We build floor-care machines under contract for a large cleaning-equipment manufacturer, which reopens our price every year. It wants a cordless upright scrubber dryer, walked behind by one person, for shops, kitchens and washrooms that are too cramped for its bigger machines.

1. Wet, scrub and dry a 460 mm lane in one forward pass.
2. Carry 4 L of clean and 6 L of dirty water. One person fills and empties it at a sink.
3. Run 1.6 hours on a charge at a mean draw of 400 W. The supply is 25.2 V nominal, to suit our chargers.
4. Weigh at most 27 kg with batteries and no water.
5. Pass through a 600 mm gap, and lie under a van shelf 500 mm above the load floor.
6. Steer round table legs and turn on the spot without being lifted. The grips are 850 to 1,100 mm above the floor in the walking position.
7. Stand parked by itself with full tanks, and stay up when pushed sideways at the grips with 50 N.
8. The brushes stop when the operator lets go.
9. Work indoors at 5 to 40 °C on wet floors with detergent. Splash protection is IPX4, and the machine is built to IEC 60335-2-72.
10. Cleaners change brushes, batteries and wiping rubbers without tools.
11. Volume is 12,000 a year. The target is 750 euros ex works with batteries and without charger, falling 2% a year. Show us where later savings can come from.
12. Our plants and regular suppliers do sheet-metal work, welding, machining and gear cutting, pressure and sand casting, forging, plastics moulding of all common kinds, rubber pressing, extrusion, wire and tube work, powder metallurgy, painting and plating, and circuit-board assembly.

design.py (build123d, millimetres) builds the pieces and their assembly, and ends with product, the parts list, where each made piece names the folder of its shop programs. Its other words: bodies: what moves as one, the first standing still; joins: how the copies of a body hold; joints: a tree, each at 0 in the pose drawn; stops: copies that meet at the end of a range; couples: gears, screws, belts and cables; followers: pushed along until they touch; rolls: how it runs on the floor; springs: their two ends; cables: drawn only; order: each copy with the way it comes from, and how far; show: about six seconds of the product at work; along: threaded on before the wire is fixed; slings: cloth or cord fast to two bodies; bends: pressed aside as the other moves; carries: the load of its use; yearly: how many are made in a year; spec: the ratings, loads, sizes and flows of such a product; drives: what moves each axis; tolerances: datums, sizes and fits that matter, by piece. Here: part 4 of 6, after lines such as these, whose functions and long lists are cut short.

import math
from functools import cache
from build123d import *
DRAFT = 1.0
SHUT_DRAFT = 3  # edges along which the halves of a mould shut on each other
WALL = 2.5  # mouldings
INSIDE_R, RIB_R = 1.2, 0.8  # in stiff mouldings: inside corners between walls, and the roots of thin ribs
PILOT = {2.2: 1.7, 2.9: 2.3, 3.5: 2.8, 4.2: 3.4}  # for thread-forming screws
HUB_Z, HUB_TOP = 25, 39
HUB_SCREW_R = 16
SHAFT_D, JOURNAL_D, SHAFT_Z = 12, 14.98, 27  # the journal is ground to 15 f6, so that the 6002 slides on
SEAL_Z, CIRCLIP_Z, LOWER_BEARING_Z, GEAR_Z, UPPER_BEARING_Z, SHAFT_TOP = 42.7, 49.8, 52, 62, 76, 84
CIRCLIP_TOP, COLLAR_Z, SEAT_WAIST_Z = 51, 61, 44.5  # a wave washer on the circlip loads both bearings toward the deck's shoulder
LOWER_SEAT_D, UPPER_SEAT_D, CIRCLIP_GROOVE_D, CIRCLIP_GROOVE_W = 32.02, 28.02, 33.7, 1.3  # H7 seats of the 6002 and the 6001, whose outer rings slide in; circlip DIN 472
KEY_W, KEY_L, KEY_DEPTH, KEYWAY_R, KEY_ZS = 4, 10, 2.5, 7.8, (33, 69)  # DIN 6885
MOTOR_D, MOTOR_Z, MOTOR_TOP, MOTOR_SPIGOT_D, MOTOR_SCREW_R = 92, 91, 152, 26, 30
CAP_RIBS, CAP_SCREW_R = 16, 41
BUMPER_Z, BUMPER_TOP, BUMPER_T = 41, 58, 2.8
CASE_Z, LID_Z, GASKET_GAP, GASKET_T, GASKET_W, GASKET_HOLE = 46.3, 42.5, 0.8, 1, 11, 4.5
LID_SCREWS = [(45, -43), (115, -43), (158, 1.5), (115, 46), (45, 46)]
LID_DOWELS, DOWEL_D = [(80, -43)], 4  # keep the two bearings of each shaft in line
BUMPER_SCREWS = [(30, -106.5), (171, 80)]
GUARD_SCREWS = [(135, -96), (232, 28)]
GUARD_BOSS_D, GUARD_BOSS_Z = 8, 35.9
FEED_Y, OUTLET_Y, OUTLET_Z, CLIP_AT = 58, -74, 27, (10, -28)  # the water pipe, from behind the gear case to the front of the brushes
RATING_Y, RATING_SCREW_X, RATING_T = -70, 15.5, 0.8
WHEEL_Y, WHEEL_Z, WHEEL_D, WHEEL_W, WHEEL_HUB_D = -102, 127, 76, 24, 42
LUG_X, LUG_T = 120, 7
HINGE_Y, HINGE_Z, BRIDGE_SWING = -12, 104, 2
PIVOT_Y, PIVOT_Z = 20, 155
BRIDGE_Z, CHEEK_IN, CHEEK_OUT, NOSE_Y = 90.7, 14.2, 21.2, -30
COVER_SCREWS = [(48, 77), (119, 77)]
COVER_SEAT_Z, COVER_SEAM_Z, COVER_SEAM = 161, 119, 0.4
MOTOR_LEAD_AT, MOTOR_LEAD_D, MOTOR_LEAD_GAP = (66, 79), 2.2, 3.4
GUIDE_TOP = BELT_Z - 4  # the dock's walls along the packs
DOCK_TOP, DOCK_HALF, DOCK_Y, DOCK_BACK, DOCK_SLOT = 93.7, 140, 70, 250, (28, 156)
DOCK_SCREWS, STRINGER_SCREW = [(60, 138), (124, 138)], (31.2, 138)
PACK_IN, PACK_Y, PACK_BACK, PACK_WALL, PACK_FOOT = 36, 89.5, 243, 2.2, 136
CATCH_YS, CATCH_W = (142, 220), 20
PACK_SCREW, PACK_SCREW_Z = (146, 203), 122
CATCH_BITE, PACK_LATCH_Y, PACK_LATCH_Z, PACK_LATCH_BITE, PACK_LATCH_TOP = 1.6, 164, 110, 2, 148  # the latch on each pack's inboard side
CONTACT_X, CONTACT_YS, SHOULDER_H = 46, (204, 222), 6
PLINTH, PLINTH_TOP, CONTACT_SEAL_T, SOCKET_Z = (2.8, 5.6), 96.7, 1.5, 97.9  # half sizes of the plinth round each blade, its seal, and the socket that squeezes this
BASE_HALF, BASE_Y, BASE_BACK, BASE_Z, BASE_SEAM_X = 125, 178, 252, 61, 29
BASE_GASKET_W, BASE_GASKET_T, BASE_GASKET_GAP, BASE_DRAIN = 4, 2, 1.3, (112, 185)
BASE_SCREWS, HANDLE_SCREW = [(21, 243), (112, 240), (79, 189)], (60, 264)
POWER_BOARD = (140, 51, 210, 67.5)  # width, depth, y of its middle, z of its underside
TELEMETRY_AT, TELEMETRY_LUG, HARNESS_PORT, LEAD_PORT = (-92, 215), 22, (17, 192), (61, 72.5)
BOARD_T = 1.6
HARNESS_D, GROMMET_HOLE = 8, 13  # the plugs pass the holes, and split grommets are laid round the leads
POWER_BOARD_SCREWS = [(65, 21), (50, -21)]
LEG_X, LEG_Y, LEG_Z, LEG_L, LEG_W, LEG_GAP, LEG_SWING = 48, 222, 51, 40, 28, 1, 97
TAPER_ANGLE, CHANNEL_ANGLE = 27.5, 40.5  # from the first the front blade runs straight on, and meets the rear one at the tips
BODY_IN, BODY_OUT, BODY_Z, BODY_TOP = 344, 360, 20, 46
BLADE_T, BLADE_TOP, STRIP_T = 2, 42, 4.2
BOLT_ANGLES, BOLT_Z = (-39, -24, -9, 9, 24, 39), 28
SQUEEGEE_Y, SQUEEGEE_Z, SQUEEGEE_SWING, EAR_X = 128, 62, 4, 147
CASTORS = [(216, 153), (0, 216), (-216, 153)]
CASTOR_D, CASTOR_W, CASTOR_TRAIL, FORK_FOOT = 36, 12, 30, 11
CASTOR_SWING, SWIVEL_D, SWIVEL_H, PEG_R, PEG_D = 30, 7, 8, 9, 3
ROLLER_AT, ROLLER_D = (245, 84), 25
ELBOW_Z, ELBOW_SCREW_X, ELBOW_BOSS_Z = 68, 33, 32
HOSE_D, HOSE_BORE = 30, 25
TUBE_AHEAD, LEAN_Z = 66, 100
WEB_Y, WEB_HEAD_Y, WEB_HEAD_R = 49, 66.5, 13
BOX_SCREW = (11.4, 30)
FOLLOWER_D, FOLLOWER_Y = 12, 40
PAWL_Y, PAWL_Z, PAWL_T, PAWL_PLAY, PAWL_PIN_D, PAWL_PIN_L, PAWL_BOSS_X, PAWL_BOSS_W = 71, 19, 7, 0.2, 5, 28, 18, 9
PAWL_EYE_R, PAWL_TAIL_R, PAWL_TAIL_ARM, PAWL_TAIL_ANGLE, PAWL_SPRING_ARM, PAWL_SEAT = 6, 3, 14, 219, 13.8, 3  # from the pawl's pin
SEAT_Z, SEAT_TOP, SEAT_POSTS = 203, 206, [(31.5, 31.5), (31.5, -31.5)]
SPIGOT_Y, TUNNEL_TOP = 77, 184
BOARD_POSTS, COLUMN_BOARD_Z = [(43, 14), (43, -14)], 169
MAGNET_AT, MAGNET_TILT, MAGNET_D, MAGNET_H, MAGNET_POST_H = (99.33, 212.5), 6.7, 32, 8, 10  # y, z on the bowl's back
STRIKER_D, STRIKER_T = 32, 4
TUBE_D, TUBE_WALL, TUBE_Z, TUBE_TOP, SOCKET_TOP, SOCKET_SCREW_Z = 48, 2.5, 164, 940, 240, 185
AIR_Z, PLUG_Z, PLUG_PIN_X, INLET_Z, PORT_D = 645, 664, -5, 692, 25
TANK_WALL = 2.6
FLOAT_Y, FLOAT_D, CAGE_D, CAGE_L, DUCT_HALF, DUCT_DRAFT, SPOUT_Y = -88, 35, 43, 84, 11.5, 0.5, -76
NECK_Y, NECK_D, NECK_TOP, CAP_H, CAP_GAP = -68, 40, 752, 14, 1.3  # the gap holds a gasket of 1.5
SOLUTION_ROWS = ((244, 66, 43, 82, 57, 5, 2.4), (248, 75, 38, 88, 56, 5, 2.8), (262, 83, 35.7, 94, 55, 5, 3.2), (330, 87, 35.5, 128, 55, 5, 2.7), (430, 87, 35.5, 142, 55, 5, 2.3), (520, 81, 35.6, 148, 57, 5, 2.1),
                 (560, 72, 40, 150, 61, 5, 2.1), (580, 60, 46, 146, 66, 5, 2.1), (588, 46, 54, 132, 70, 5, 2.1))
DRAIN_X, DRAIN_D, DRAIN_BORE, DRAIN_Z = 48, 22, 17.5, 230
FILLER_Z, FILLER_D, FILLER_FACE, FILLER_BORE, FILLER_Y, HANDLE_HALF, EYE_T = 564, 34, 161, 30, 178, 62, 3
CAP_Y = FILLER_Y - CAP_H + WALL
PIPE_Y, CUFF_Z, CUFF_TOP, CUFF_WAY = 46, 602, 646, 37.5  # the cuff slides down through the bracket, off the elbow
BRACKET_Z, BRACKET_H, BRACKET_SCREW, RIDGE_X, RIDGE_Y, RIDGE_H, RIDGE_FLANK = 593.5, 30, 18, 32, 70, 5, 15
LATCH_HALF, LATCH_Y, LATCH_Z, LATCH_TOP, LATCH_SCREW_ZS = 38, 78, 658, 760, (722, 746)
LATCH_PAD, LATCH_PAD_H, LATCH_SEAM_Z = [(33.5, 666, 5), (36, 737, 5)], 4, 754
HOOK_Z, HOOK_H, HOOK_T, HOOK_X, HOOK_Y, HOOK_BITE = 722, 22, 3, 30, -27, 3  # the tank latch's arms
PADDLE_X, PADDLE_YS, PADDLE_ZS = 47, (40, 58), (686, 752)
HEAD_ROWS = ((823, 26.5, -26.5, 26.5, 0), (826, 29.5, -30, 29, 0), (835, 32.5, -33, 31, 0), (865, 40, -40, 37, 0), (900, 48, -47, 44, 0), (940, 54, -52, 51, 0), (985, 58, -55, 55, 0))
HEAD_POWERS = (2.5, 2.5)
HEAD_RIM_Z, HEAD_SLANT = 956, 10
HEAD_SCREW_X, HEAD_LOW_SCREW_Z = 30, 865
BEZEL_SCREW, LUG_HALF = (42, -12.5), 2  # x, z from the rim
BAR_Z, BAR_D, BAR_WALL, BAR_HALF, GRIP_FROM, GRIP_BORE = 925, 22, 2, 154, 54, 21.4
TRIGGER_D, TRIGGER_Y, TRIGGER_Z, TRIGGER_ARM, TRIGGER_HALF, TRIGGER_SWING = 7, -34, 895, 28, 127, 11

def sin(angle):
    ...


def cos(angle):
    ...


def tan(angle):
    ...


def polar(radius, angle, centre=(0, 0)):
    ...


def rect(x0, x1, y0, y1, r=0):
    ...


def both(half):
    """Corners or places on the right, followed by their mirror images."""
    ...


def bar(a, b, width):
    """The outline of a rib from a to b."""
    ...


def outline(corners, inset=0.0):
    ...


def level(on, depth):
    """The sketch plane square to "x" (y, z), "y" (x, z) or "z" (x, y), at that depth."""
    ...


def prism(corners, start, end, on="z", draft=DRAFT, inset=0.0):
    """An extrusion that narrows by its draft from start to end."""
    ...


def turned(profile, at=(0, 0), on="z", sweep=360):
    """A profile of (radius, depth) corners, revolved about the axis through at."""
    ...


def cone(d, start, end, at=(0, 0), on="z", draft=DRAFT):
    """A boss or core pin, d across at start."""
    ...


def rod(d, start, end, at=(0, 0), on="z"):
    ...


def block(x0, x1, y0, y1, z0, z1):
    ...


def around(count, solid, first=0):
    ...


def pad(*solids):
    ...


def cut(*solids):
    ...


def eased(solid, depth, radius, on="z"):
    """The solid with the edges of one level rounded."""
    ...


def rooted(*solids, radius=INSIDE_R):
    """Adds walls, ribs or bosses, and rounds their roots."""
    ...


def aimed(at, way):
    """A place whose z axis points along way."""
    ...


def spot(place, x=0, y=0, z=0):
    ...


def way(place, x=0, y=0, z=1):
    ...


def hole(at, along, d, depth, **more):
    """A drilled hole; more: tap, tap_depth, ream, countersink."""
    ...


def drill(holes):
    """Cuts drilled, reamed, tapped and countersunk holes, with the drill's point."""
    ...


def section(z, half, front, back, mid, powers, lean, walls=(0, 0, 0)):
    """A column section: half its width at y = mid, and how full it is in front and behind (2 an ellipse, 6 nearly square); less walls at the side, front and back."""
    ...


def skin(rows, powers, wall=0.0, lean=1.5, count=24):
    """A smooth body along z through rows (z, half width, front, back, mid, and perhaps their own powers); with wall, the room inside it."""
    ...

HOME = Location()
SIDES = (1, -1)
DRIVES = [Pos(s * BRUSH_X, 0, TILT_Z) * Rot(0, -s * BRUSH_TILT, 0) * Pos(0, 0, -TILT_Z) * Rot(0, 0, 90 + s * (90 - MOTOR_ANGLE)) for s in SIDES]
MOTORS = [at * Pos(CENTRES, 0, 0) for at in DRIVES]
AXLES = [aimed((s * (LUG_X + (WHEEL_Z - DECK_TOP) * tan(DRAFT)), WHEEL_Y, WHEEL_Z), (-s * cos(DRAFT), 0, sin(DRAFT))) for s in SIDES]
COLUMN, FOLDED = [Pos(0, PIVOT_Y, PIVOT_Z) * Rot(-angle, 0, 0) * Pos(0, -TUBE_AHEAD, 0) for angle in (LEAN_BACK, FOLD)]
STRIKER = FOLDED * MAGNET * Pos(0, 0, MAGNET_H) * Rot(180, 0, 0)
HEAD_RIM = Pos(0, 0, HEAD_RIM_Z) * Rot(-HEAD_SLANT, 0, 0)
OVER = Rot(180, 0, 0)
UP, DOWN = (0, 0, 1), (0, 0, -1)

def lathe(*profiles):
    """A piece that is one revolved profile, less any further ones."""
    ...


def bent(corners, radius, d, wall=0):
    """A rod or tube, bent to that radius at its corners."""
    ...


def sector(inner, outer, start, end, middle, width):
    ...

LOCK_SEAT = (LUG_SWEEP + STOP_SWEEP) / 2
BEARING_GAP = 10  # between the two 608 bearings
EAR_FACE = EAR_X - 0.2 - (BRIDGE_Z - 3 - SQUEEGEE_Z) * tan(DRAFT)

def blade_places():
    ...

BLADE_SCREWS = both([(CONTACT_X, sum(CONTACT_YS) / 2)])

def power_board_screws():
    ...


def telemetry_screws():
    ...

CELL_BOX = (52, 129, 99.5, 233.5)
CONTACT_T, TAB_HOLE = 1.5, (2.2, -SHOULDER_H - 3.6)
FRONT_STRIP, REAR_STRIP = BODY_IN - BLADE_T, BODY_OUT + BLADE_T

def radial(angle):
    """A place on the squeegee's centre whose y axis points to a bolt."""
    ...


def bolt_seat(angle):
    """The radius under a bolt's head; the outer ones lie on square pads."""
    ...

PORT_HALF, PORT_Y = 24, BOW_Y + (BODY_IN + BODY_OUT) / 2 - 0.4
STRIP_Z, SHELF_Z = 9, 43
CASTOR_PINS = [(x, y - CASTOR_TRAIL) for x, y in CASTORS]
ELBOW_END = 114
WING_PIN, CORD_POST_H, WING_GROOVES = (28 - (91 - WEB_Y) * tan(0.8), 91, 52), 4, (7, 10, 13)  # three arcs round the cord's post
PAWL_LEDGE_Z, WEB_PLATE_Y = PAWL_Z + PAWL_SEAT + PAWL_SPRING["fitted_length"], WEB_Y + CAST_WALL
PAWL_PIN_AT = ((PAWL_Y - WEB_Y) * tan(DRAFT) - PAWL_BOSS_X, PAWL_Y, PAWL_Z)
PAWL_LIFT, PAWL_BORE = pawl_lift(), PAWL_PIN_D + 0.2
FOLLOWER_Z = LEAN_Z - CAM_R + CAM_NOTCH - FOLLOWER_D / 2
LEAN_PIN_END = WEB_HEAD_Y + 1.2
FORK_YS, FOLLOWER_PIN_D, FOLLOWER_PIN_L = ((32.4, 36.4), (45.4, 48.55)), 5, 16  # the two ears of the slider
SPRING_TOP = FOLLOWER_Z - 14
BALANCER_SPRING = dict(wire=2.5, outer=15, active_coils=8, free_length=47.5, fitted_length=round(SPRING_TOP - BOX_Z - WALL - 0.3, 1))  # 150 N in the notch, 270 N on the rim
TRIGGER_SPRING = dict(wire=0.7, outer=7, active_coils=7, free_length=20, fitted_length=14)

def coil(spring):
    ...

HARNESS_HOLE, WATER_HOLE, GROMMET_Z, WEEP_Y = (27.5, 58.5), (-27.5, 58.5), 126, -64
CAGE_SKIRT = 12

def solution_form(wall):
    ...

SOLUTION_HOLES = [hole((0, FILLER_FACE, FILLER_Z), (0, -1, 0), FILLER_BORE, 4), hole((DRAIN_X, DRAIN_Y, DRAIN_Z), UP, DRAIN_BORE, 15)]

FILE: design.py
@cache
def make_solution_tank():
    with BuildPart() as tank:
        pad(solution_form(0))
        cut(solution_form(TANK_WALL))
        drill(SOLUTION_HOLES)
    return tank.part


@cache
def make_outlet_body():
    """Spin-welded into the solution tank's neck; its nipple plugs into the outlet seal, and its ball shuts it when the tank is lifted."""
    r = DRAIN_BORE / 2
    return lathe([(2.75, -11), (5.8, -11, 0.8), (6, -2), (DRAIN_D / 2, -2), (DRAIN_D / 2, 0), (r + 0.045, 0), (r - 0.045, 10), (r - 1.8, 10), (r - 2.1, 0), (4.4, 0), (4.2, -8.2), (2.75, -9.5)])


FILLER_MOUTH = FILLER_Y - CAP_GAP - FILLER_FACE


@cache
def make_filler_neck():
    """Spin-welded into the solution tank. Its flange traps the handle, with the cap on or off."""
    r, spigot = FILLER_D / 2, FILLER_BORE / 2
    return lathe([(spigot - 2.2, -7), (spigot - 0.06, -7), (spigot + 0.03, 0), (r + 0.04, 0), (r + 0.04, EYE_T), (r + 3.5, EYE_T), (r + 3.4, EYE_T + 2.3), (r, EYE_T + 2.3), (r, FILLER_MOUTH - 0.5), (r - 0.5, FILLER_MOUTH), (r - 3.2, FILLER_MOUTH)])


@cache
def make_tank_handle():
    """A ribbed loop that hangs on the filler neck."""
    loop = rect(-HANDLE_HALF, HANDLE_HALF, -68, -29, 19)
    with BuildPart() as handle:
        pad(prism(loop, 0, 7), prism([(-34, -31), (34, -31), (19, -14, 12), (19, 0), (-19, 0), (-19, -14, 12)], 0, EYE_T, draft=2), cone(FILLER_D + 8, 0, EYE_T, draft=2))
        cut(prism(loop, 7, 0, inset=8), rod(FILLER_D, 0, 7))
        pad(*[prism([(x - 6, -61), (x + 6, -61), (x, -54.5, 2)], 0, 4, draft=2) for x in (-20, 0, 20)])
        cut(prism(loop, 7, 2.2, inset=1.9) - prism(loop, 2.2, 7, inset=6.1))
        pad(*[prism(bar((x, y - 2.6), (x, y + 2.6), 1.4), 2, 6.5) for x in range(-40, 41, 10) for y in (-64, -33)], *[prism(bar(polar(12.6, a, (s * (HANDLE_HALF - 19), -48.5)), polar(18, a, (s * (HANDLE_HALF - 19), -48.5)), 1.4), 2, 6.5) for s in SIDES for a in range(30 - 90 * s, 151 - 90 * s, 30)])
    return handle.part


@cache
def bracket_moulding():
    """A collar on the tube, whose sides guide the recovery tank. Two spring fingers hook 4 deep behind the solution tank's ridges; a thumb under their tab frees it.
    A fork guides the hose, and lets its cuff pass."""
    finger_y, finger_t, hook_y, half = RIDGE_Y - 35, 3, RIDGE_Y + 3.9, CUFF_WAY / 2
    frame = both([(37.4, -9, 3), (40.4, finger_y, 2)])
    low = SOLUTION_ROWS[-1][0] + 1 - BRACKET_Z
    barb = [(hook_y - 0.5 - 0.5 * tan(RIDGE_FLANK), 0.5), (hook_y - 0.5 - low * tan(RIDGE_FLANK), low), (hook_y + 2.5, low), (hook_y + 11, 0), (hook_y + 11, 0.5)]
    with BuildPart() as bracket:
        pad(prism(frame, 0, 10) - prism(frame, 10, finger_t, inset=WALL), cone(TUBE_D + 6, 0, BRACKET_H, draft=0.5))
        pad(prism(both([(half + WALL, PIPE_Y - half - WALL, half + WALL - 0.1), (half + WALL, PIPE_Y + 6, 2)]), 0, 8))
        pad(*[prism(rect(s * 22.4, s * 40.2, finger_y - 2, hook_y + 12), 0, finger_t) for s in SIDES], prism(rect(-40.2, 40.2, RIDGE_Y, hook_y + 18, 5), 0, finger_t))
        pad(prism(rect(-18, 18, hook_y + 15.4, hook_y + 17.9, 1), 1, 10))
        pad(*[prism(barb, x - 3, x + 3, "x", 0) & prism(rect(x - 1.9, x + 1.9, 0, 120), 1, low - 1) for x, _ in both([(RIDGE_X - 4.5, 0), (RIDGE_X + 4.5, 0)])])
        cut(cone(TUBE_D + 0.95, BRACKET_H, 0, draft=0.5), prism([(-half, PIPE_Y - half, half - 0.1), (half, PIPE_Y - half, half - 0.1), (half, RIDGE_Y - 2), (-half, RIDGE_Y - 2)], -1, 11, draft=-DRAFT))
    return bracket.part


BRACKET_FACE = TUBE_D / 2 + 3 - BRACKET_SCREW * tan(0.5)
BRACKET_HOLES = [hole((-BRACKET_FACE, 0, BRACKET_SCREW), (1, 0, 0), 4.5, 4)]


@cache
def make_tank_bracket():
    with BuildPart() as bracket:
        add(bracket_moulding())
        drill(BRACKET_HOLES)
    return bracket.part


@cache
def make_hose_cuff():
    """It has a ribbed pad for the thumb, and ribs for the fingers."""
    top, hose, pipe = CUFF_TOP - CUFF_Z - 10, HOSE_D / 2, HOSE_BORE / 2
    with BuildPart() as cuff:
        pad(turned([(hose, 0), (17.9, 0), (18, 8), (17.5, 9), (17.2, top), (pipe - 0.45, top), (pipe - 0.65, 16), (hose - 0.2, 16)]))
        pad(prism(rect(-6.5, 6.5, 15.6, 19, 1), 8, 24), *[prism(rect(x - 0.9, x + 0.9, 18, 20), 8, 18) for x in (-4, 0, 4)])
        pad(*[Rot(0, 0, a) * prism(rect(-0.7, 0.7, 16.5, 17.95), 8, 17) for a in range(30, 331, 12)])
    return cuff.part


def elbow_bores():
    return cone(HOSE_BORE - 3, CUFF_Z + 16, INLET_Z + 10.8, (0, PIPE_Y), draft=0.5), cone(PORT_D - 6, -TUBE_D / 2, PIPE_Y - 4, (0, INLET_Z), "y", 0.5)


@cache
def make_inlet_elbow():
    r = HOSE_BORE / 2
    with BuildPart() as elbow:
        pad(turned([(0, CUFF_Z + 17), (r + 0.1, CUFF_Z + 17), (r + 0.3, CUFF_TOP - 10), (14.6, CUFF_TOP - 10), (14.6, LATCH_Z + 2), (r + 0.3, LATCH_Z + 4), (r + 0.3, INLET_Z + 13, 2), (0, INLET_Z + 13.5)], (0, PIPE_Y)))
        pad(rod(PORT_D - 2.94, PIPE_Y, -TUBE_D / 2 + 2, (0, INLET_Z), "y"), rod(PORT_D, TUBE_D / 2, TUBE_D / 2 + 2, (0, INLET_Z), "y"))
        cut(*elbow_bores())
    return elbow.part


def latch_form(inset):
    """A box with a raised, bevelled pad on its back."""
    box = eased(prism(rect(-LATCH_HALF, LATCH_HALF, LATCH_Z, LATCH_TOP, 4), TUBE_D / 2 + 1 - (inset > 0), LATCH_Y - inset, "y", inset=inset), LATCH_Y - inset, 3 - inset, "y")
    return box + prism(both(LATCH_PAD), LATCH_Y - 1 - inset, LATCH_Y + LATCH_PAD_H - inset, "y", 30, 2 + 0.6 * inset)


LATCH_SEATS = (TUBE_D / 2 + HOOK_T, TUBE_D / 2)  # y at which the two bosses bear


def latch_notch():
    """The tank latch passes through the block's sides, which keep it from turning."""
    return prism(rect(-LATCH_HALF - 2, LATCH_HALF + 2, HOOK_Z - HOOK_H / 2 - 0.4, HOOK_Z + HOOK_H / 2 + 0.4), TUBE_D / 2, TUBE_D / 2 + HOOK_T + 2.5, "y", SHUT_DRAFT) - block(-20, 20, 0, 40, 0, 800)


def elbow_gap():
    """Its sides and its underside lean, where the mould shuts."""
    half, end = 15.5, PIPE_Y + 15.5
    lean = (end - 20) * tan(SHUT_DRAFT)
    return prism(both([(half + lean, 20), (half, end, 15)]), LATCH_Z - 5, LATCH_Z + 5, draft=0) & prism([(20, LATCH_Z - lean), (end, LATCH_Z), (end + 1, LATCH_Z + 5), (20, LATCH_Z + 5)], -20, 20, "x", 0)


@cache
def make_latch_block():
    with BuildPart() as latch:
        pad(latch_form(0))
        cut(latch_form(WALL))
        for z, seat, back in zip(LATCH_SCREW_ZS, LATCH_SEATS, (LATCH_Y + LATCH_PAD_H, LATCH_Y)):
            pad(cone(15.5, back - 1, seat, (0, z), "y"))
            cut(cone(10.6, back, seat + 3, (0, z), "y"), rod(4.6, seat, seat + 4, (0, z), "y"))
        pad(prism(rect(-1, 1, INLET_Z - 10, INLET_Z + 8), LATCH_Y + LATCH_PAD_H - 1, PIPE_Y + HOSE_BORE / 2 + 0.35, "y", 0.6))  # keeps the elbow in the tube
        cut(elbow_gap(), latch_notch(), prism(rect(2 - LATCH_HALF, LATCH_HALF - 2, LATCH_SEAM_Z - 0.5, LATCH_SEAM_Z + 0.5), LATCH_Y, LATCH_Y - 0.5, "y", 5))
    return latch.part


@cache
def latch_moulding():
    """Two arms reach round the tube and hook behind the recovery tank's lugs. Squeezing the paddles with 15 N bends its back and opens both."""
    back, arm, paddle = TUBE_D / 2, HOOK_X + HOOK_T, PADDLE_X + HOOK_T
    hook = [(HOOK_X, back, 1.5), (HOOK_X, HOOK_Y), (HOOK_X - HOOK_BITE, HOOK_Y), (HOOK_X - HOOK_BITE, HOOK_Y - 0.8), (HOOK_X, HOOK_Y - 4.8), (arm - 1.5, HOOK_Y - 4.8), (arm, HOOK_Y - 1)]
    lever = [(arm, back, 1.5), (PADDLE_X - 3, back, 5), (paddle, PADDLE_YS[0] - 6, 5), (paddle, PADDLE_YS[1], 1), (PADDLE_X, PADDLE_YS[1], 1), (PADDLE_X, PADDLE_YS[0] - 5.2, 2), (PADDLE_X - 4.7, back + HOOK_T, 2)]
    with BuildPart() as latch:
        for s, end in zip((-1, 1), PADDLE_ZS):
            pad(prism(both(hook + lever), HOOK_Z, HOOK_Z + s * HOOK_H / 2, draft=0.5))
            pad(*[prism(rect(side * PADDLE_X, side * paddle, *PADDLE_YS, 1), HOOK_Z, end, draft=0.5) for side in SIDES])
    return latch.part


LATCH_HOLES = [hole((0, TUBE_D / 2, HOOK_Z), (0, 1, 0), 4.5, HOOK_T + 1)]


@cache
def make_tank_latch():
    with BuildPart() as latch:
        add(latch_moulding())
        drill(LATCH_HOLES)
    return latch.part


def column_hose_path():
    rise = 110
    a, b = Vector(0, SPIGOT_Y, SEAT_TOP - 1), Vector(0, PIPE_Y, SEAT_TOP - 1 + rise)
    first = Edge.make_tangent_arc(a, UP, (a + b) / 2)
    return Wire([Edge.make_line((0, SPIGOT_Y, TUNNEL_TOP + 4), a), first, Edge.make_tangent_arc((a + b) / 2, first % 1, b), Edge.make_line(b, (0, PIPE_Y, CUFF_Z + 16))])


@cache
def make_column_hose():
    path = column_hose_path()
    with BuildPart() as hose:
        with BuildSketch(Plane(path @ 0, z_dir=path % 0)):
            Circle(HOSE_D / 2)
            Circle(HOSE_BORE / 2, mode=Mode.SUBTRACT)
        sweep(path=path)
    return hose.part


@cache
def make_joint_hose():
    start, end = Vector(0, ELBOW_END + 16, ELBOW_Z), Vector(spot(COLUMN, 0, SPIGOT_Y, TUNNEL_TOP - 2))
    along = Vector(way(COLUMN))
    middle = Edge.make_spline([start - Vector(0, 17, 0), (0, 93, 77), (0, 85, 102), (0, 94, 150), (0, 107, 205), (0, 112, 250), end - along * 17], [(0, -1, 0), along], scale=False)
    count = 2 * round(middle.length / 5)
    stations = [(start, Vector(0, -1, 0), 0), *[(middle @ (k / count), middle % (k / count), k % 2) for k in range(count + 1)], (end, along, 0)]
    ring = lambda at, to, r: Wire.make_circle(r, Plane(at, x_dir=(1, 0, 0), z_dir=to))
    outer = [ring(at, to, HOSE_D / 2 - 1.7 * low) for at, to, low in stations]
    inner = [ring(at, to, HOSE_BORE / 2) for at, to, _ in [stations[0], *stations[1:-1:2], stations[-1]]]
    with BuildPart() as hose:
        pad(Solid(Shell([*Shell.make_loft(outer, True).faces(), *Shell.make_loft(inner, True).faces(), Face(outer[0], inner[:1]), Face(outer[-1], inner[-1:])])).fix())
    return hose.part


# ---------------------------------------------------------------- head

def head_form(inset):
    floor = HEAD_ROWS[0][0] + inset + 0.1
    return skin(HEAD_ROWS, HEAD_POWERS, inset, 1.5, 20) & prism([(-70, floor + 70 * tan(DRAFT)), (0, floor), (70, floor + 70 * tan(DRAFT)), (70, 1000), (-70, 1000)], -70, 70, "x", 0)


HEAD_SCREWS = [(s * HEAD_SCREW_X, z) for z in (BAR_Z, HEAD_LOW_SCREW_Z) for s in SIDES]
TRIGGER_REACH = TRIGGER_Y + TRIGGER_ARM
SADDLE_X, SADDLE_Y = 14, TRIGGER_Y + TRIGGER_D / 2 + 0.2
HEAD_SEATS = (27, 27, 12, 12)  # y of the screws' heads
SWITCH_AT = (TRIGGER_ARM - 2.5, -25, TRIGGER_Z + TRIGGER_D / 2 + 10.3)
SWITCH_SCREWS = [(SWITCH_AT[0] + x, SWITCH_AT[2]) for x in (-4.75, 4.75)]
SPRING_AT = (-TRIGGER_ARM, -21, TRIGGER_Z + TRIGGER_D / 2)
SPRING_SEAT_Z = SPRING_AT[2] + TRIGGER_SPRING["fitted_length"]
TRIGGER_SCREW_Z = TRIGGER_Z - 7.4


def head_openings(side):
    """The tube's and handlebar's holes, the slanted top, and all that lies beyond the seam."""
    return [rod(TUBE_D + 0.2, HEAD_ROWS[0][0] - 3, 840), rod(BAR_D + 0.1, -70, 70, (0, BAR_Z), "x"), HEAD_RIM * block(-80, 80, -80, 80, 0, 60), block(-80, 80, *sorted((0, -side * 80)), 800, 1000)]


def trigger_slots():
    """Their ends are the trigger's stops."""
    low, high = TRIGGER_Z - TRIGGER_D / 2, TRIGGER_Z + TRIGGER_D / 2 + TRIGGER_ARM * sin(TRIGGER_SWING)
    opens = lambda y: (y - TRIGGER_REACH) * tan(SHUT_DRAFT) + 0.02
    slot = [(TRIGGER_REACH - 5, low - opens(TRIGGER_REACH - 5), 3), (1, low - opens(1)), (1, high + opens(1)), (TRIGGER_REACH - 5, high + opens(TRIGGER_REACH - 5), 3)]
    return [prism(slot, s * 40, s * 60, "x", 0) for s in SIDES]


def bezel_screws(frame):
    """The heads of the bezel's two screws, on the back of its lugs; they point along the column's y."""
    return [frame * Pos(x, 0, z) * Rot(HEAD_SLANT - 90, 0, 0) * Pos(0, 0, LUG_HALF / cos(HEAD_SLANT)) for x, z in both([BEZEL_SCREW])]


BEZEL_POSTS = [(at.position.X, at.position.Z) for at in bezel_screws(HEAD_RIM)]


@cache
def make_head_front():
    inside = skin(HEAD_ROWS, HEAD_POWERS, WALL / 2, 1.5, 20)
    with BuildPart() as shell:
        pad(head_form(0))
        cut(head_form(WALL))
        posts = [cone(8.6, -56, 0, at, "y", 0.5) for at in HEAD_SCREWS]
        posts += [prism(rect(s * SADDLE_X - 1.3, s * SADDLE_X + 1.3, TRIGGER_Z - 8, TRIGGER_Z + 7), -56, SADDLE_Y, "y", 0.5) for s in SIDES]
        posts += [cone(7.4, -56, SADDLE_Y, (s * SADDLE_X, TRIGGER_SCREW_Z), "y", 0.5) for s in SIDES]
        posts += [cone(5.2, -56, SWITCH_AT[1], at, "y", 0.5) for at in SWITCH_SCREWS]
        posts += [cone(8.2, -56, 0, at, "y", 0.5) - HEAD_RIM * block(-60, 60, -LUG_HALF, 10, -30, 0) for at in BEZEL_POSTS]
        posts += [prism(rect(s * (TRIGGER_ARM + 3.45), s * (TRIGGER_ARM + 6), TRIGGER_Z - 6, TRIGGER_Z + 6), -56, -22, "y", 0.5) for s in SIDES]
        seat = [(-6, -4), (-3.6, -4), (-3.6, -0.3), (3.6, -0.3), (3.6, -4), (6, -4), (6, 2.4), (-6, 2.4)]
        posts += [prism([(SPRING_AT[0] + x, SPRING_SEAT_Z + z) for x, z in seat], -56, SPRING_AT[1] + 4, "y", 0.5)]
        pad(*[p & inside for p in posts])
        cut(*[cone(PILOT[2.2] + 0.05, SWITCH_AT[1], SWITCH_AT[1] - 9, at, "y", 0.5) for at in SWITCH_SCREWS], *[cone(PILOT[3.5] + 0.1, 0, -31, at, "y", 0.5) for at in BEZEL_POSTS])
        cut(*[cone(PILOT[4.2] + 0.1, 0, depth, at, "y", 0.5) for at, depth in zip(HEAD_SCREWS, (-40, -40, -26, -26))], *[cone(PILOT[3.5], TRIGGER_Y + 4, -41, (s * SADDLE_X, TRIGGER_SCREW_Z), "y", 0.5) for s in SIDES])
        cut(prism([(TRIGGER_Y - 3.6, TRIGGER_Z - 3.6, 3.5), (TRIGGER_Y + 5, TRIGGER_Z - 3.7), (TRIGGER_Y + 5, TRIGGER_Z + 3.7), (TRIGGER_Y - 3.6, TRIGGER_Z + 3.6, 3.5)], -SADDLE_X - 5, SADDLE_X + 5, "x", 0))
        cut(*trigger_slots(), *head_openings(-1))
        cut(prism(both([(12, 858, 12), (31, 925, 90), (33, 953, 8)]), -60, -30, "y", 2) - Pos(0, 0.6, 0) * head_form(0))
    return shell.part


@cache
def make_head_rear():
    inside = skin(HEAD_ROWS, HEAD_POWERS, WALL / 2, 1.5, 20)
    with BuildPart() as shell:
        pad(head_form(0))
        cut(head_form(WALL))
        wells = [cone(13.6, 56, seat - WALL, at, "y", 0.6) & inside for at, seat in zip(HEAD_SCREWS, HEAD_SEATS)]
        rooted(*wells[:2])
        pad(*wells[2:])
        rooted(*[cone(9.4, seat - 1, 0, at, "y", 0.6) for at, seat in zip(HEAD_SCREWS, HEAD_SEATS)], radius=RIB_R)
        cut(*[cone(9.2, 56, seat, at, "y", 0.6) for at, seat in zip(HEAD_SCREWS, HEAD_SEATS)], *[cone(5, 0, seat + 1, at, "y", 0.5) for at, seat in zip(HEAD_SCREWS, HEAD_SEATS)], *head_openings(1))
    return shell.part


def rim_line(z, grow):
    return section(z, 55.6 + grow, -54.6 - grow, 52.6 + grow, 0, HEAD_POWERS, 0)


def rim_solid(*levels):
    return Solid.make_loft([rim_line(z, grow) for z, grow in levels], ruled=len(levels) < 4)


@cache
def make_head_rim():
    """The dark bumper ring under the bezel, which seals on the shells."""
    with BuildPart() as rim:
        pad(rim_solid((-0.7, 1.6), (0.8, 3), (2.5, 3.5), (4, 3), (5, 1.6)))
        cut(rim_solid((-0.7, -3), (2.5, -3.2), (5, -3)))
    return rim.part


BEZEL_Z, PANEL_Z = 5, 13
CONTROL_POSTS, CONTROL_BOARD_Z, LAMPS = [(30, 16), (30, -22)], 4, [(x, -30) for x in (-12, 0, 12)]
GAUGE = [(x, -20) for x in (-9, -3, 3, 9)]  # the four lamps of the charge gauge


@cache
def bezel_moulding():
    with BuildPart() as bezel:
        pad(rim_solid((BEZEL_Z, 1), (10, 0.3), (15, -1.6), (17.4, -3.6), (18, -5)))
        cut(rim_solid((19, -8), (PANEL_Z, -10.5)), rim_solid((BEZEL_Z - 1, -1.4), (PANEL_Z - WALL, -2.4)), rim_solid((PANEL_Z - WALL - 1, -2.5), (15.3, -4.6)) - rim_solid((PANEL_Z - WALL - 1, -9), (15.3, -6.8)))
        pad(*[cone(6.5, PANEL_Z - 1, CONTROL_BOARD_Z, at) for at in both(CONTROL_POSTS)])
        pad(*[prism(rect(x - 5, x + 5, -LUG_HALF - 0.19, LUG_HALF + 0.19), PANEL_Z - 1, z - 5.5, draft=0.5) for x, z in both([BEZEL_SCREW])])
        cut(*[cone(PILOT[2.9], CONTROL_BOARD_Z, PANEL_Z - 1.5, at, draft=0.5) for at in both(CONTROL_POSTS)], rod(7.4, 0, 20), rod(9.5, 0, PANEL_Z - WALL + 0.8), *[rod(3.2, 0, 20, at) for at in LAMPS + GAUGE])
    return bezel.part


BEZEL_HOLES = [hole(spot(at, z=1), way(at, z=-1), 3.8, 7, countersink=9.4) for at in bezel_screws(HOME)]


@cache
def make_head_bezel():
    with BuildPart() as bezel:
        add(bezel_moulding())
        drill(BEZEL_HOLES)
    return bezel.part


FOIL_T, FOIL_HOLE = 0.2, 8


def foil_edge():
    line = rim_line(0, -11)
    return [((line @ (k / 90)).X, (line @ (k / 90)).Y) for k in range(90)]


@cache
def make_panel_foil():
    """A smoked, self-adhesive foil, through which the lamps shine; it keeps water out of their holes."""
    with BuildPart() as foil:
        extrude(Face(rim_line(0, -11)), FOIL_T, UP)
        cut(rod(FOIL_HOLE, 0, FOIL_T))
    return foil.part

KNOB_FOOT = 0.4  # keeps the gate's mark under the skirt off the panel


@cache
def make_mode_knob():
    with BuildPart() as knob:
        pad(turned([(0, 14.5), (12, 14.5, 2), (12.6, 0), (10.6, 0), (10.2, 12.1, INSIDE_R), (5.2, 12.1, INSIDE_R), (5, 2.8), (3.25, 2.8), (3.1, 12.1), (0, 12.1)]), *around(12, cone(3, 0, 13, (11.9, 0))))
        pad(*[rod(1.2, 3.4, 13, polar(3.5, a)) for a in (195, 270, 345)])  # crush ribs
        pad(block(-3, 3, 1.5, 3.6, 5.3, 13))  # the flat of the 6 mm D shaft
        cut(rod(30, 0, KNOB_FOOT))
    return knob.part


BAR_HOLES = [hole((s * HEAD_SCREW_X, BAR_D / 2, 0), (0, -1, 0), 4.5, BAR_D + 1) for s in SIDES]


@cache
def make_handlebar():
    with BuildPart() as tube:
        pad(turned(rect(BAR_D / 2 - BAR_WALL, BAR_D / 2, -BAR_HALF, BAR_HALF), on="x"))
        drill(BAR_HOLES)
    return tube.part


@cache
def make_grip():
    """A sunk panel lies under the fingers."""
    length = BAR_HALF - GRIP_FROM
    body = turned([(GRIP_BORE / 2, 0), (14.5, 0), (16, length / 2, 700), (13.6, length), (GRIP_BORE / 2, length)])
    with BuildPart() as grip:
        pad(body)
        cut(prism(both([(3, 12, 2), (10, 24, 8), (10, 84, 8), (3, 94, 2)]), 20, 6, "x", 3) - Pos(-0.7, 0, 0) * body)
    return grip.part


@cache
def make_end_cap():
    r = BAR_D / 2 - BAR_WALL
    return lathe([(r - 2.2, -12), (r - 0.1, -12), (r + 0.22, -9), (r + 0.3, 0), (r + 0.6, 0), (r + 0.8, 4), (12, 3.4), (12.3, 0), (14.6, 0), (14.3, 4.5, 1.5), (11, 7, 2), (8, 7.3), (7.8, 6.6), (6.2, 6.6), (6, 7.5), (0, 7.8), (0, 4.6), (r - 2.5, 4.2)])


TRIGGER_BEND, TRIGGER_CRANK, TRIGGER_CRANK_X, TRIGGER_RISE = 10, 25, 60, 6


def trigger_path():
    """The rod's corners from one tip to the other, about its pivot."""
    half = [(TRIGGER_ARM, 0, 0), (TRIGGER_ARM, TRIGGER_ARM, 0), (TRIGGER_CRANK_X, TRIGGER_ARM, 0), (TRIGGER_CRANK_X + TRIGGER_RISE / tan(TRIGGER_CRANK), TRIGGER_ARM, TRIGGER_RISE), (TRIGGER_HALF, TRIGGER_ARM, TRIGGER_RISE)]
    return [Vector(-x, y, z) for x, y, z in reversed(half)] + [Vector(p) for p in half]


@cache
def make_trigger():
    return bent(trigger_path(), TRIGGER_BEND, TRIGGER_D)


@cache
def make_trigger_spring():
    return coil(TRIGGER_SPRING)


# ---------------------------------------------------------------- boards

COLUMN_BOARD = (31, 74, 24)  # from x, to x, half its length
CONTROL_BOARD = (36, -35, 24)  # half its width, from y, to y
PACK_PLUG, MOTOR_PLUG, HARNESS_PLUG, HARNESS_SIGNAL_PLUG, TELEMETRY_PLUG = (7, 17), (LEAD_PORT[0], -5), (-10, HARNESS_PORT[1] - POWER_BOARD[2]), (28, -20), (-41.5, -19.5)  # on the power board; the first three lie flat
SUPPLY_PLUG, LINK_PLUG, TURBINE_PLUG, VALVE_PLUG, RISER_PLUG = (66.5, 19.5), (54, 20), (63, -2), (60, -17), (35.5, 0)  # on the column board
SIGNAL_PLUG, TRIGGER_PLUG = (25, 0), (16, -20)  # under the control board
MAIN_SWITCH_PINS, MAIN_SWITCH_LUG, KNOB_STEP = [(x, -7.5) for x in (-5, -2.5, 0, 2.5, 5)], 5.6, 36


def board(corners, screws):
    with BuildPart() as plate:
        pad(prism(corners, 0, BOARD_T, draft=0))
        cut(*[rod(3.2, 0, BOARD_T, at) for at in screws])
    return plate.part


POWER_BOARD_EDGE = rect(-POWER_BOARD[0] / 2, POWER_BOARD[0] / 2, -POWER_BOARD[1] / 2, POWER_BOARD[1] / 2, 2)
COLUMN_BOARD_EDGE = rect(COLUMN_BOARD[0], COLUMN_BOARD[1], -COLUMN_BOARD[2], COLUMN_BOARD[2], 2)
CONTROL_BOARD_EDGE = rect(-CONTROL_BOARD[0], *CONTROL_BOARD, 8)


@cache
def make_power_board():
    return board(POWER_BOARD_EDGE, both(POWER_BOARD_SCREWS))


@cache
def make_column_board():
    return board(COLUMN_BOARD_EDGE, BOARD_POSTS)


@cache
def make_control_board():
    with BuildPart() as plate:
        add(board(CONTROL_BOARD_EDGE, both(CONTROL_POSTS)))
        cut(*[rod(1, 0, BOARD_T, at) for at in MAIN_SWITCH_PINS], *[prism(rect(s * MAIN_SWITCH_LUG - 0.8, s * MAIN_SWITCH_LUG + 0.8, -1.3, 1.3, 0.8), 0, BOARD_T, draft=0) for s in SIDES])
    return plate.part


# ---------------------------------------------------------------- standard parts and units

def hexagon(flats, start, end):
    return prism([polar(flats / 2 / cos(30), a) for a in range(0, 360, 60)], start, end, draft=0)


def shank(d, length):
    lead = 0.12 * d
    return [(0, -length), (d / 2 - lead, -length), (d / 2, lead - length)]


def headed(profile, recess):
    with BuildPart() as screw:
        pad(turned(profile))
        cut(*recess)
    return screw.part


@cache
def make_cap_screw(d, length):
    r, key = {4: (3.5, 3), 5: (4.25, 4)}[d]
    return headed([*shank(d, length), (d / 2, 0), (r, 0), (r, 0.9 * d), (0.9 * r, d), (0, d)], [hexagon(key, 0.45 * d, d)])


@cache
def make_button_screw(d, length):
    r, high, key = {4: (3.8, 2.2, 2.5), 5: (4.75, 2.75, 3), 6: (5.25, 3.3, 4)}[d]
    return headed([*shank(d, length), (d / 2, 0), (r, 0), (r, 0.15 * high), (0.9 * r, 0.4 * high), (0.4 * r, high), (0, high)], [hexagon(key, 0.4 * high, high)])


@cache
def make_countersunk_screw(d, length):
    r = 1.12 * d
    return headed([*shank(d, length), (d / 2, d / 2 - r), (r, 0), (0, 0)], [hexagon({4: 2.5, 5: 3}[d], -0.44 * d, 0)])


@cache
def make_tapping_screw(d, length):
    r, high = {2.2: (2.1, 1.83), 2.9: (2.75, 2.4), 3.5: (3.3, 2.9), 4.2: (4, 3.5)}[d]
    cross = around(4, block(0, 0.5 * r, -0.12 * r, 0.12 * r, 0.46 * high, high))
    return headed([(0, -length), (0.1 * d, -length), (d / 2, 0.8 * d - length), (d / 2, 0), (r, 0), (r, 0.58 * high), (0.65 * r, high), (0, high)], cross)


@cache
def make_bezel_screw():
    """ISO 7050, 3.5 x 13."""
    return headed([(0, -13), (0.35, -13), (1.75, -10.2), (1.75, -1.95), (3.65, -0.05), (0, -0.05)], around(4, block(0, 1.7, -0.4, 0.4, -1.7, 0)))


@cache
def make_hexagon_screw(length):
    """ISO 4017, M5; two of its flats face along x."""
    with BuildPart() as screw:
        pad(turned([*shank(5, length), (2.5, 1), (0, 1)]))
        pad(Rot(0, 0, 30) * (hexagon(8, 0, 3.5) & turned([(0, 0), (4.7, 0), (4.7, 3), (4, 3.5), (0, 3.5)])))
    return screw.part


@cache
def make_shoulder_screw():
    """ISO 7379, 6 x 10 with M5."""
    return headed([*shank(5, 9.5), (2.5, -2.4), (1.93, -2.4), (1.93, 0), (3, 0), (3, 10), (5, 10), (5, 14), (4.5, 14.5), (0, 14.5)], [hexagon(3, 12, 14.5)])


@cache
def make_nut(locking=False):
    """M5."""
    with BuildPart() as nut:
        pad(hexagon(8, 0, 4.7) & turned([(0, 0), (4, 0), (4.7, 0.5), (4.7, 4.2), (4, 4.7), (0, 4.7)]))
        if locking:
            pad(cone(7.5, 4.7, 6.2, draft=20))
        cut(rod(5, 0, 7))
    return nut.part


@cache
def make_ring(bore, outer, start, end):
    """A washer, spacer, insert or bearing ring."""
    return lathe(rect(bore / 2, outer / 2, start, end))


@cache
def make_dowel(d, length):
    lead = d / 10
    return lathe([(0, 0), (d / 2 - lead, 0), (d / 2, lead), (d / 2, length - lead), (d / 2 - lead, length), (0, length)])


@cache
def make_bush(bore, length):
    return lathe([(bore / 2, 1 - length), (bore / 2 + 0.5, 1 - length), (bore / 2 + 1, 1.8 - length), (bore / 2 + 1, 0), (bore / 2 + 4, 0), (bore / 2 + 4, 1), (bore / 2, 1)])


@cache
def make_circlip():
    r = CIRCLIP_GROOVE_D / 2
    with BuildPart() as clip:
        pad(rod(CIRCLIP_GROOVE_D, 0, 1.2))
        cut(rod(CIRCLIP_GROOVE_D - 5.1, 0, 1.2, (0, -0.6)) - block(-8.3, 8.3, -r, 6.4 - r, 0, 1.2), block(-3.3, 3.3, -r, 0, 0, 1.2), *[rod(2.5, 0, 1.2, (s * 5.8, -12.7)) for s in SIDES])
    return clip.part


@cache
def make_wave_washer():
    """Three waves, drawn 0.1 into the circlip and the bearing's outer ring."""
    thick, rise = 0.4, LOWER_BEARING_Z - CIRCLIP_TOP + 0.2 - 0.4
    with BuildPart() as washer:
        for start in range(0, 360, 60):
            sections = [Rot(0, 0, a) * Plane.XZ.location * outline(rect(13, 15.7, z, z + thick)) for a in range(start, start + 61, 10) for z in [rise * (1 - cos(3 * a)) / 2 - 0.1]]
            pad(Solid.make_loft(sections))
    return washer.part


@cache
def make_shaft_seal():
    r, outer = JOURNAL_D / 2, 16.1
    return lathe([(outer - 0.5, 0), (outer, 0.7), (outer, 6.3), (outer - 0.5, 7), (outer - 1.8, 7), (outer - 1.8, 2), (r + 2.1, 2), (r + 2.5, 6.6), (r + 1.6, 6.6), (r - 0.1, 5), (r + 1.5, 2), (r + 1.5, 0)])


@cache
def make_o_ring(bore, cord):
    with BuildPart() as ring:
        Torus((bore + cord) / 2, cord / 2)
    return ring.part


@cache
def make_magnet():
    return lathe([(2.75, 0), (MAGNET_D / 2, 0, 1), (MAGNET_D / 2, MAGNET_H), (5.7, MAGNET_H), (2.75, MAGNET_H - 2.95)])


@cache
def make_striker():
    return lathe([(2.75, -STRIKER_T), (STRIKER_D / 2, -STRIKER_T), (STRIKER_D / 2, 0), (5.7, 0), (2.75, -2.95)])


@cache
def make_grommet(bore, panel):
    r = GROMMET_HOLE / 2
    return lathe([(bore / 2, 1.5, 0.3), (r + 1.8, 1.5, 0.6), (r + 1.8, 0), (r, 0), (r, -panel), (r + 0.7, -panel), (r - 0.5, -panel - 2.5), (bore / 2, -panel - 2.5, 0.3)])


@cache
def make_twin_grommet():
    """Each of its two holes grips one lead."""
    with BuildPart() as grommet:
        add(make_grommet(MOTOR_LEAD_D, WALL))
        pad(rod(2 * MOTOR_LEAD_D, -WALL - 2.5, 1.5))
        cut(*[rod(MOTOR_LEAD_D, -6, 2, (s * MOTOR_LEAD_GAP / 2, 0)) for s in SIDES])
    return grommet.part


@cache
def make_pipe_clip():
    """A nylon P-clip, drawn closed; the pipe runs along y."""
    t, r, bend, hole_x, end = 1.2, 2.6, 1.6, CLIP_AT[0], 15
    axis, upper = r + t / 2, 1.5 * t + 0.2
    fall = math.degrees(math.asin((axis - upper - bend) / (r + bend)))
    x = (r + bend) * cos(fall)
    with BuildPart() as clip:
        with BuildLine(Plane.XZ) as path:
            Line((end, t / 2), (0, t / 2))
            CenterArc((0, axis), r, -90, -270 - fall)
            CenterArc((x, upper + bend), bend, 180 - fall, 90 + fall)
            Line((x, upper), (end, upper))
        with BuildSketch(Plane(origin=(end, 0, t / 2), x_dir=(0, 1, 0), z_dir=(-1, 0, 0))):
            Rectangle(10, t)
        sweep(path=path.line)
        cut(rod(4.4, -1, 5, (hole_x, 0)))
        fillet(clip.edges().filter_by(Axis.Z).group_by(Axis.X)[-1], 4)
    return clip.part


@cache
def make_duckbill():
    with BuildPart() as valve:
        pad(rod(5, 0, 11) & prism([(-3, 0), (3, 0), (3, 5), (0.5, 11), (-0.5, 11), (-3, 5)], -3, 3, "y", 0))
        cut(turned([(0, 0), (1.55, 0), (1.55, 5), (0, 9.5)]))
    return valve.part


@cache
def make_strainer():
    with BuildPart() as gauze:
        pad(rod(13.6, 0, 1))
        cut(*[sector(1, 5.6, 0, 1, 60 * k, 45) for k in range(6)])
    return gauze.part


@cache
def make_air_filter():
    r = CAGE_D / 2
    with BuildPart() as thimble:
        pad(turned([(0, -CAGE_L - 1), (r + 1, -CAGE_L - 1, 1), (r + 1, -3), (r, -3), (r, -CAGE_L), (0, -CAGE_L)]))
        cut(*around(4, sector(r - 1, r + 2, 4 - CAGE_L, -CAGE_SKIRT - 1, 0, 72)), *around(4, sector(5, r - 3, -CAGE_L - 1, -CAGE_L, 0, 72)))
    return thimble.part


@cache
def make_ball(d):
    with BuildPart() as ball:
        Sphere(d / 2)
    return ball.part


@cache
def make_telemetry_module():
    with BuildPart() as module:
        pad(prism(rect(-14, 14, -17, 17, 2), 0, 11, draft=0), prism(rect(-5, 5, -TELEMETRY_LUG - 4, TELEMETRY_LUG + 4, 2), 0, BOARD_T, draft=0))
        cut(*[rod(3.2, 0, BOARD_T, (0, s * TELEMETRY_LUG)) for s in SIDES])
    return module.part


@cache
def make_switch_case():
    """A 20 x 10 x 6.4 microswitch on its side; the plunger points to +y."""
    with BuildPart() as case:
        pad(prism(rect(-9.9, 9.9, -2.9, 7.3, 0.4), 0, 6.4, draft=0), *[block(x - 0.25, x + 0.25, -9.3, -2.9, 1.6, 4.8) for x in (-8, 0.8, 8)])
        cut(*[rod(2.35, 0, 6.4, (s * 4.75, 0)) for s in SIDES], rod(2.1, 4.7, 7.5, (-2.5, 3.2), "y"))
    return case.part


@cache
def make_switch_plunger():
    with BuildPart() as plunger:
        pad(turned([(0, 6.1), (1, 6.1), (1, 8.9, 0.4), (0, 8.9)], (-2.5, 3.2), "y"))
    return plunger.part


@cache
def make_main_switch():
    with BuildPart() as body:
        pad(block(-6, 6, -6, 6, -6.5, 0), rod(7, 0, 5), *[block(s * MAIN_SWITCH_LUG - 0.3, s * MAIN_SWITCH_LUG + 0.3, -1.05, 1.05, -9.5, -6) for s in SIDES])
        pad(*[block(x - 0.4, x + 0.4, y - 0.2, y + 0.2, -10, -4.8) for x, y in MAIN_SWITCH_PINS], *[block(x - 0.4, x + 0.4, y, -5, -5.2, -4.8) for x, y in MAIN_SWITCH_PINS])
        cut(rod(5.1, -3, 5))
    return body.part


@cache
def make_main_switch_shaft():
    with BuildPart() as shaft:
        pad(turned([(0, -2.4), (2.5, -2.4), (2.5, 5.5), (3, 5.5), (3, 14.5), (2.5, 15), (0, 15)]))
        cut(block(-3, 3, 1.5, 4, 8, 15))
    return shaft.part


# ---------------------------------------------------------------- where each copy lies

def standing(places, z, frame=HOME):
    return [frame * Pos(*at, z) for at in places]


def hanging(places, z, frame=HOME):
    return [at * OVER for at in standing(places, z, frame)]


def on_each(frames, *places):
    return [frame * at for frame in frames for at in places]


def lifted(frames, z):
    return on_each(frames, Pos(0, 0, z))


def outward(x, y, z, frame=HOME):
    """A right and a left place whose z axes point away from the middle."""
    return [frame * aimed((s * x, y, z), (s, 0, 0)) for s in SIDES]


BACKWARD, FORWARDS = Rot(-90, 0, 0), Rot(90, 0, 0)
BRUSHES = [at * Rot(0, 0, -s * LOCK_SEAT) for at, s in zip(DRIVES, SIDES)]
WHEELS = lifted(AXLES, 4 + WHEEL_W / 2)
WHEEL_BEARINGS = on_each(WHEELS, Pos(0, 0, -WHEEL_W / 2), Pos(0, 0, BEARING_GAP / 2))
BOLTS = [radial(a) * Pos(0, 0, BOLT_Z) for a in BOLT_ANGLES]
FORKS = standing(CASTORS, 0)
LEG = Pos(LEG_X, LEG_Y, LEG_Z)
PANEL = COLUMN * HEAD_RIM
LEAN = COLUMN * Pos(0, 0, LEAN_Z) * BACKWARD
FILLER = COLUMN * Pos(0, CAP_Y, FILLER_Z) * BACKWARD
FOLLOWER = COLUMN * Pos(0, FORK_YS[0][1], FOLLOWER_Z) * BACKWARD
SWITCH = COLUMN * Plane((SWITCH_AT[0], SWITCH_AT[1] + 6.4, SWITCH_AT[2]), x_dir=(-1, 0, 0), z_dir=(0, -1, 0)).location
MAIN_SWITCH = PANEL * Pos(0, 0, PANEL_Z - WALL)
CORD_POST = COLUMN * aimed((WING_PIN[0] + 0.03, *WING_PIN[1:]), (1, 0, 0))
PAWL = COLUMN * level("x", -PAWL_T / 2) * Pos(PAWL_Y, PAWL_Z) * Rot(0, 0, -PAWL_LIFT)
PACK_FLOOR = DOCK_TOP + PACK_WALL
PLATE_SCREWS = [polar(HUB_SCREW_R + 1, a) for a in (60, 180, 300)]

AT = {
    "Brush motor": MOTORS, "Brush motor rotor": MOTORS, "Pinion": MOTORS,
    "Motor screw": on_each(MOTORS, *hanging([polar(MOTOR_SCREW_R, a) for a in (0, 120, 240)], 84.5)),
    "Motor cap": lifted(MOTORS, MOTOR_TOP),
    "Cap screw": on_each(MOTORS, *standing([(0, s * CAP_SCREW_R) for s in SIDES], MOTOR_TOP + 2.5)),
    "Upper bearing inner": lifted(DRIVES, UPPER_BEARING_Z), "Upper bearing outer": lifted(DRIVES, UPPER_BEARING_Z),
    "Lower bearing inner": lifted(DRIVES, LOWER_BEARING_Z), "Lower bearing outer": lifted(DRIVES, LOWER_BEARING_Z),
    "Wave washer": lifted(DRIVES, CIRCLIP_TOP), "Circlip": lifted(DRIVES, CIRCLIP_Z), "Shaft seal": lifted(DRIVES, SEAL_Z),
    "Brush shaft": DRIVES, "Brush gear": DRIVES, "Drive hub": DRIVES, "Hub plate": DRIVES,
    "Hub key": on_each(DRIVES, Pos(SHAFT_D / 2 - KEY_DEPTH, 0, KEY_ZS[0]) * Rot(0, 90, 0)), "Gear key": on_each(DRIVES, Pos(SHAFT_D / 2 - KEY_DEPTH, 0, KEY_ZS[1]) * Rot(0, 90, 0)),
    "Hub washer": lifted(DRIVES, HUB_Z + 0.25), "Hub screw": on_each(DRIVES, Pos(0, 0, HUB_Z + 0.25) * OVER), "Hub cap": DRIVES,
    "Plate screw": on_each(DRIVES, *hanging(PLATE_SCREWS, HUB_Z - 3)),
    "Brush lock": BRUSHES, "Brush disc": BRUSHES, "Bristles": BRUSHES, "Wear tuft": BRUSHES,
    "Lid gasket": [Pos(0, 0, CASE_Z - (GASKET_GAP + GASKET_T) / 2)], "Lid dowel": standing(both(LID_DOWELS), LID_Z), "Gear lid screw": hanging(both(LID_SCREWS), LID_Z),
    "Bumper screw": hanging(both(BUMPER_SCREWS), BUMPER_Z), "Guard washer": hanging(both(GUARD_SCREWS), GUARD_BOSS_Z), "Guard screw": hanging(both(GUARD_SCREWS), GUARD_BOSS_Z - 1),
    "Rating plate": hanging([(0, RATING_Y)], LID_Z), "Rating screw": hanging(both([(RATING_SCREW_X, RATING_Y)]), LID_Z - RATING_T),
    "Pipe clip": hanging([(0, CLIP_AT[1])], LID_Z), "Clip washer": hanging([CLIP_AT], LID_Z - 2.6), "Clip screw": hanging([CLIP_AT], LID_Z - 3.6),
    "Wheel hub": WHEELS, "Tyre": WHEELS, "Wheel bearing inner": WHEEL_BEARINGS, "Wheel bearing outer": WHEEL_BEARINGS,
    "Bearing spacer": lifted(WHEELS, -BEARING_GAP / 2), "Wheel spacer": AXLES, "Wheel axle": AXLES, "Axle screw": on_each(AXLES, Pos(0, 0, 2.2 - LUG_T) * OVER),
    "Hinge bush": outward(13.17, HINGE_Y, HINGE_Z), "Hinge pin": [aimed((-20, HINGE_Y, HINGE_Z), (1, 0, 0))],
    "Pitch bush": outward(13.79, PIVOT_Y, PIVOT_Z), "Pitch pin": [aimed((-20, PIVOT_Y, PIVOT_Z), (1, 0, 0))],

    "Dock screw": standing(both(DOCK_SCREWS), DOCK_TOP), "Stringer screw": standing(both([STRINGER_SCREW]), GUIDE_TOP), "Cover screw": standing(both(COVER_SCREWS), COVER_SEAT_Z),
    "Base screw": hanging(both(BASE_SCREWS), BRIDGE_Z - 12 - WALL), "Handle screw": hanging(both([HANDLE_SCREW]), BRIDGE_Z - WALL),
    "Contact blade": [Plane((s * CONTACT_X - CONTACT_T / 2, y, BRIDGE_Z), x_dir=(0, 1, 0), z_dir=(1, 0, 0)).location for s in SIDES for y in CONTACT_YS],
    "Contact washer": hanging(BLADE_SCREWS, BRIDGE_Z - SHOULDER_H), "Contact screw": hanging(BLADE_SCREWS, BRIDGE_Z - SHOULDER_H - 2),
    "Striker screw": [STRIKER], "Striker nut": [STRIKER * Pos(0, 0, -STRIKER_T - 1.2 * WALL) * Rot(Z=90) * OVER],
    "Harness grommet": [Pos(*HARNESS_PORT, DOCK_TOP), COLUMN * Pos(*HARNESS_HOLE, GROMMET_Z + 3)], "Lead grommet": [Pos(x, BASE_Y + (BRIDGE_Z - z) * tan(DRAFT), z) * Rot(DRAFT, 0, 0) * FORWARDS for x, z in both([LEAD_PORT])],
    "Pack catch": [Pos(s * (PACK_FOOT + 1), y, DOCK_TOP) * Rot(0, 0, 90 - 90 * s) for s in SIDES for y in CATCH_YS],
    "Cell block": standing(both([((CELL_BOX[0] + CELL_BOX[1]) / 2, (CELL_BOX[2] + CELL_BOX[3]) / 2)]), PACK_FLOOR),
    "Pack screw": hanging(both([PACK_SCREW]), PACK_SCREW_Z), "Pack socket": standing(both([(CONTACT_X, sum(CONTACT_YS) / 2)]), SOCKET_Z), "Contact seal": standing(blade_places(), (PLINTH_TOP + SOCKET_Z - CONTACT_SEAL_T) / 2),
    "Pack latch": [Pos(s * (PACK_IN - 0.2), PACK_LATCH_Y, DOCK_TOP) * Rot(0, 0, 90 + 90 * s) for s in SIDES], "Base gasket": [Pos(0, 0, BRIDGE_Z - (BASE_GASKET_GAP + BASE_GASKET_T) / 2)],
    "Power board": [Pos(0, *POWER_BOARD[2:])], "Telemetry module": standing([TELEMETRY_AT], POWER_BOARD[3]),
    "Power board screw": standing(power_board_screws() + telemetry_screws(), POWER_BOARD[3] + BOARD_T),
    "Support leg": [LEG], "Leg pin": [LEG * Pos(0, -17, 0) * BACKWARD], "Leg knob": [LEG * Pos(0, 22, 0) * BACKWARD], "Friction ring": [LEG * Pos(0, LEG_W / 2 + 0.6, 0) * BACKWARD],
    "Support wheel": [LEG * Pos(LEG_L, 0, 0)], "Support axle": [LEG * Pos(LEG_L, 0, -10)],

    **{name: [at * Pos(0, bolt_seat(a) + 0.1, 0) * FORWARDS for a, at in zip(BOLT_ANGLES, BOLTS) if outer == (abs(a) > TAPER_ANGLE)] for name, outer in (("Blade bolt", False), ("Tip bolt", True))},
    "Thumb nut": on_each(BOLTS, Pos(0, REAR_STRIP + STRIP_T - 0.1, 0) * BACKWARD), "Blade nut": on_each(BOLTS, Pos(0, REAR_STRIP + STRIP_T + 2.4, 0) * BACKWARD),
    "Wheel fork": FORKS, "Squeegee wheel": on_each(FORKS, aimed((0, 0, CASTOR_D / 2), (1, 0, 0))), "Squeegee axle": on_each(FORKS, aimed((-10, 0, CASTOR_D / 2), (1, 0, 0))),
    "Swivel sleeve": standing(CASTOR_PINS, BODY_TOP), "Fork washer": standing(CASTOR_PINS, BODY_TOP + SWIVEL_H), "Fork screw": standing(CASTOR_PINS, BODY_TOP + SWIVEL_H + 1.2), "Fork nut": on_each(hanging(CASTOR_PINS, SHELF_Z), Rot(0, 0, 30)),
    "Roller insert": standing(both([ROLLER_AT]), BODY_TOP), "Roller screw": standing(both([ROLLER_AT]), BODY_TOP), "Wall roller": standing(both([ROLLER_AT]), BODY_TOP + 0.2),
    "Elbow screw": standing(both([(ELBOW_SCREW_X, PORT_Y - 1)]), BODY_TOP + WALL),

    "Squeegee pin": outward(EAR_FACE, SQUEEGEE_Y, SQUEEGEE_Z), "Release lever": [Plane((s * (EAR_FACE + 5.6), SQUEEGEE_Y, SQUEEGEE_Z), x_dir=(0, 0, 1), z_dir=(s, 0, 0)).location for s in SIDES],

    "Lean bush": [COLUMN * Pos(0, WEB_Y, LEAN_Z) * FORWARDS, COLUMN * Pos(0, WEB_HEAD_Y, LEAN_Z) * BACKWARD],
    "Lean pin": [LEAN], "Lean washer": lifted([LEAN], LEAN_PIN_END), "Lean screw": lifted([LEAN], LEAN_PIN_END + 2),
    "Cord sleeve": [CORD_POST], "Cord screw": lifted([CORD_POST], CORD_POST_H),
    "Follower pin": [COLUMN * Pos(0, FORK_YS[0][0] + 0.1, FOLLOWER_Z) * BACKWARD],
    "Pawl pin": [COLUMN * aimed(PAWL_PIN_AT, (1, 0, 0))], "Pawl spring": [COLUMN * Pos(0, PAWL_Y - PAWL_SPRING_ARM, PAWL_Z + PAWL_SEAT)],
    "Box screw": [COLUMN * Pos(x, WEB_PLATE_Y, z) * BACKWARD for x, z in both([BOX_SCREW])],
    "Balancer spring": [COLUMN * Pos(0, FOLLOWER_Y - 2, SPRING_TOP - BALANCER_SPRING["fitted_length"])],
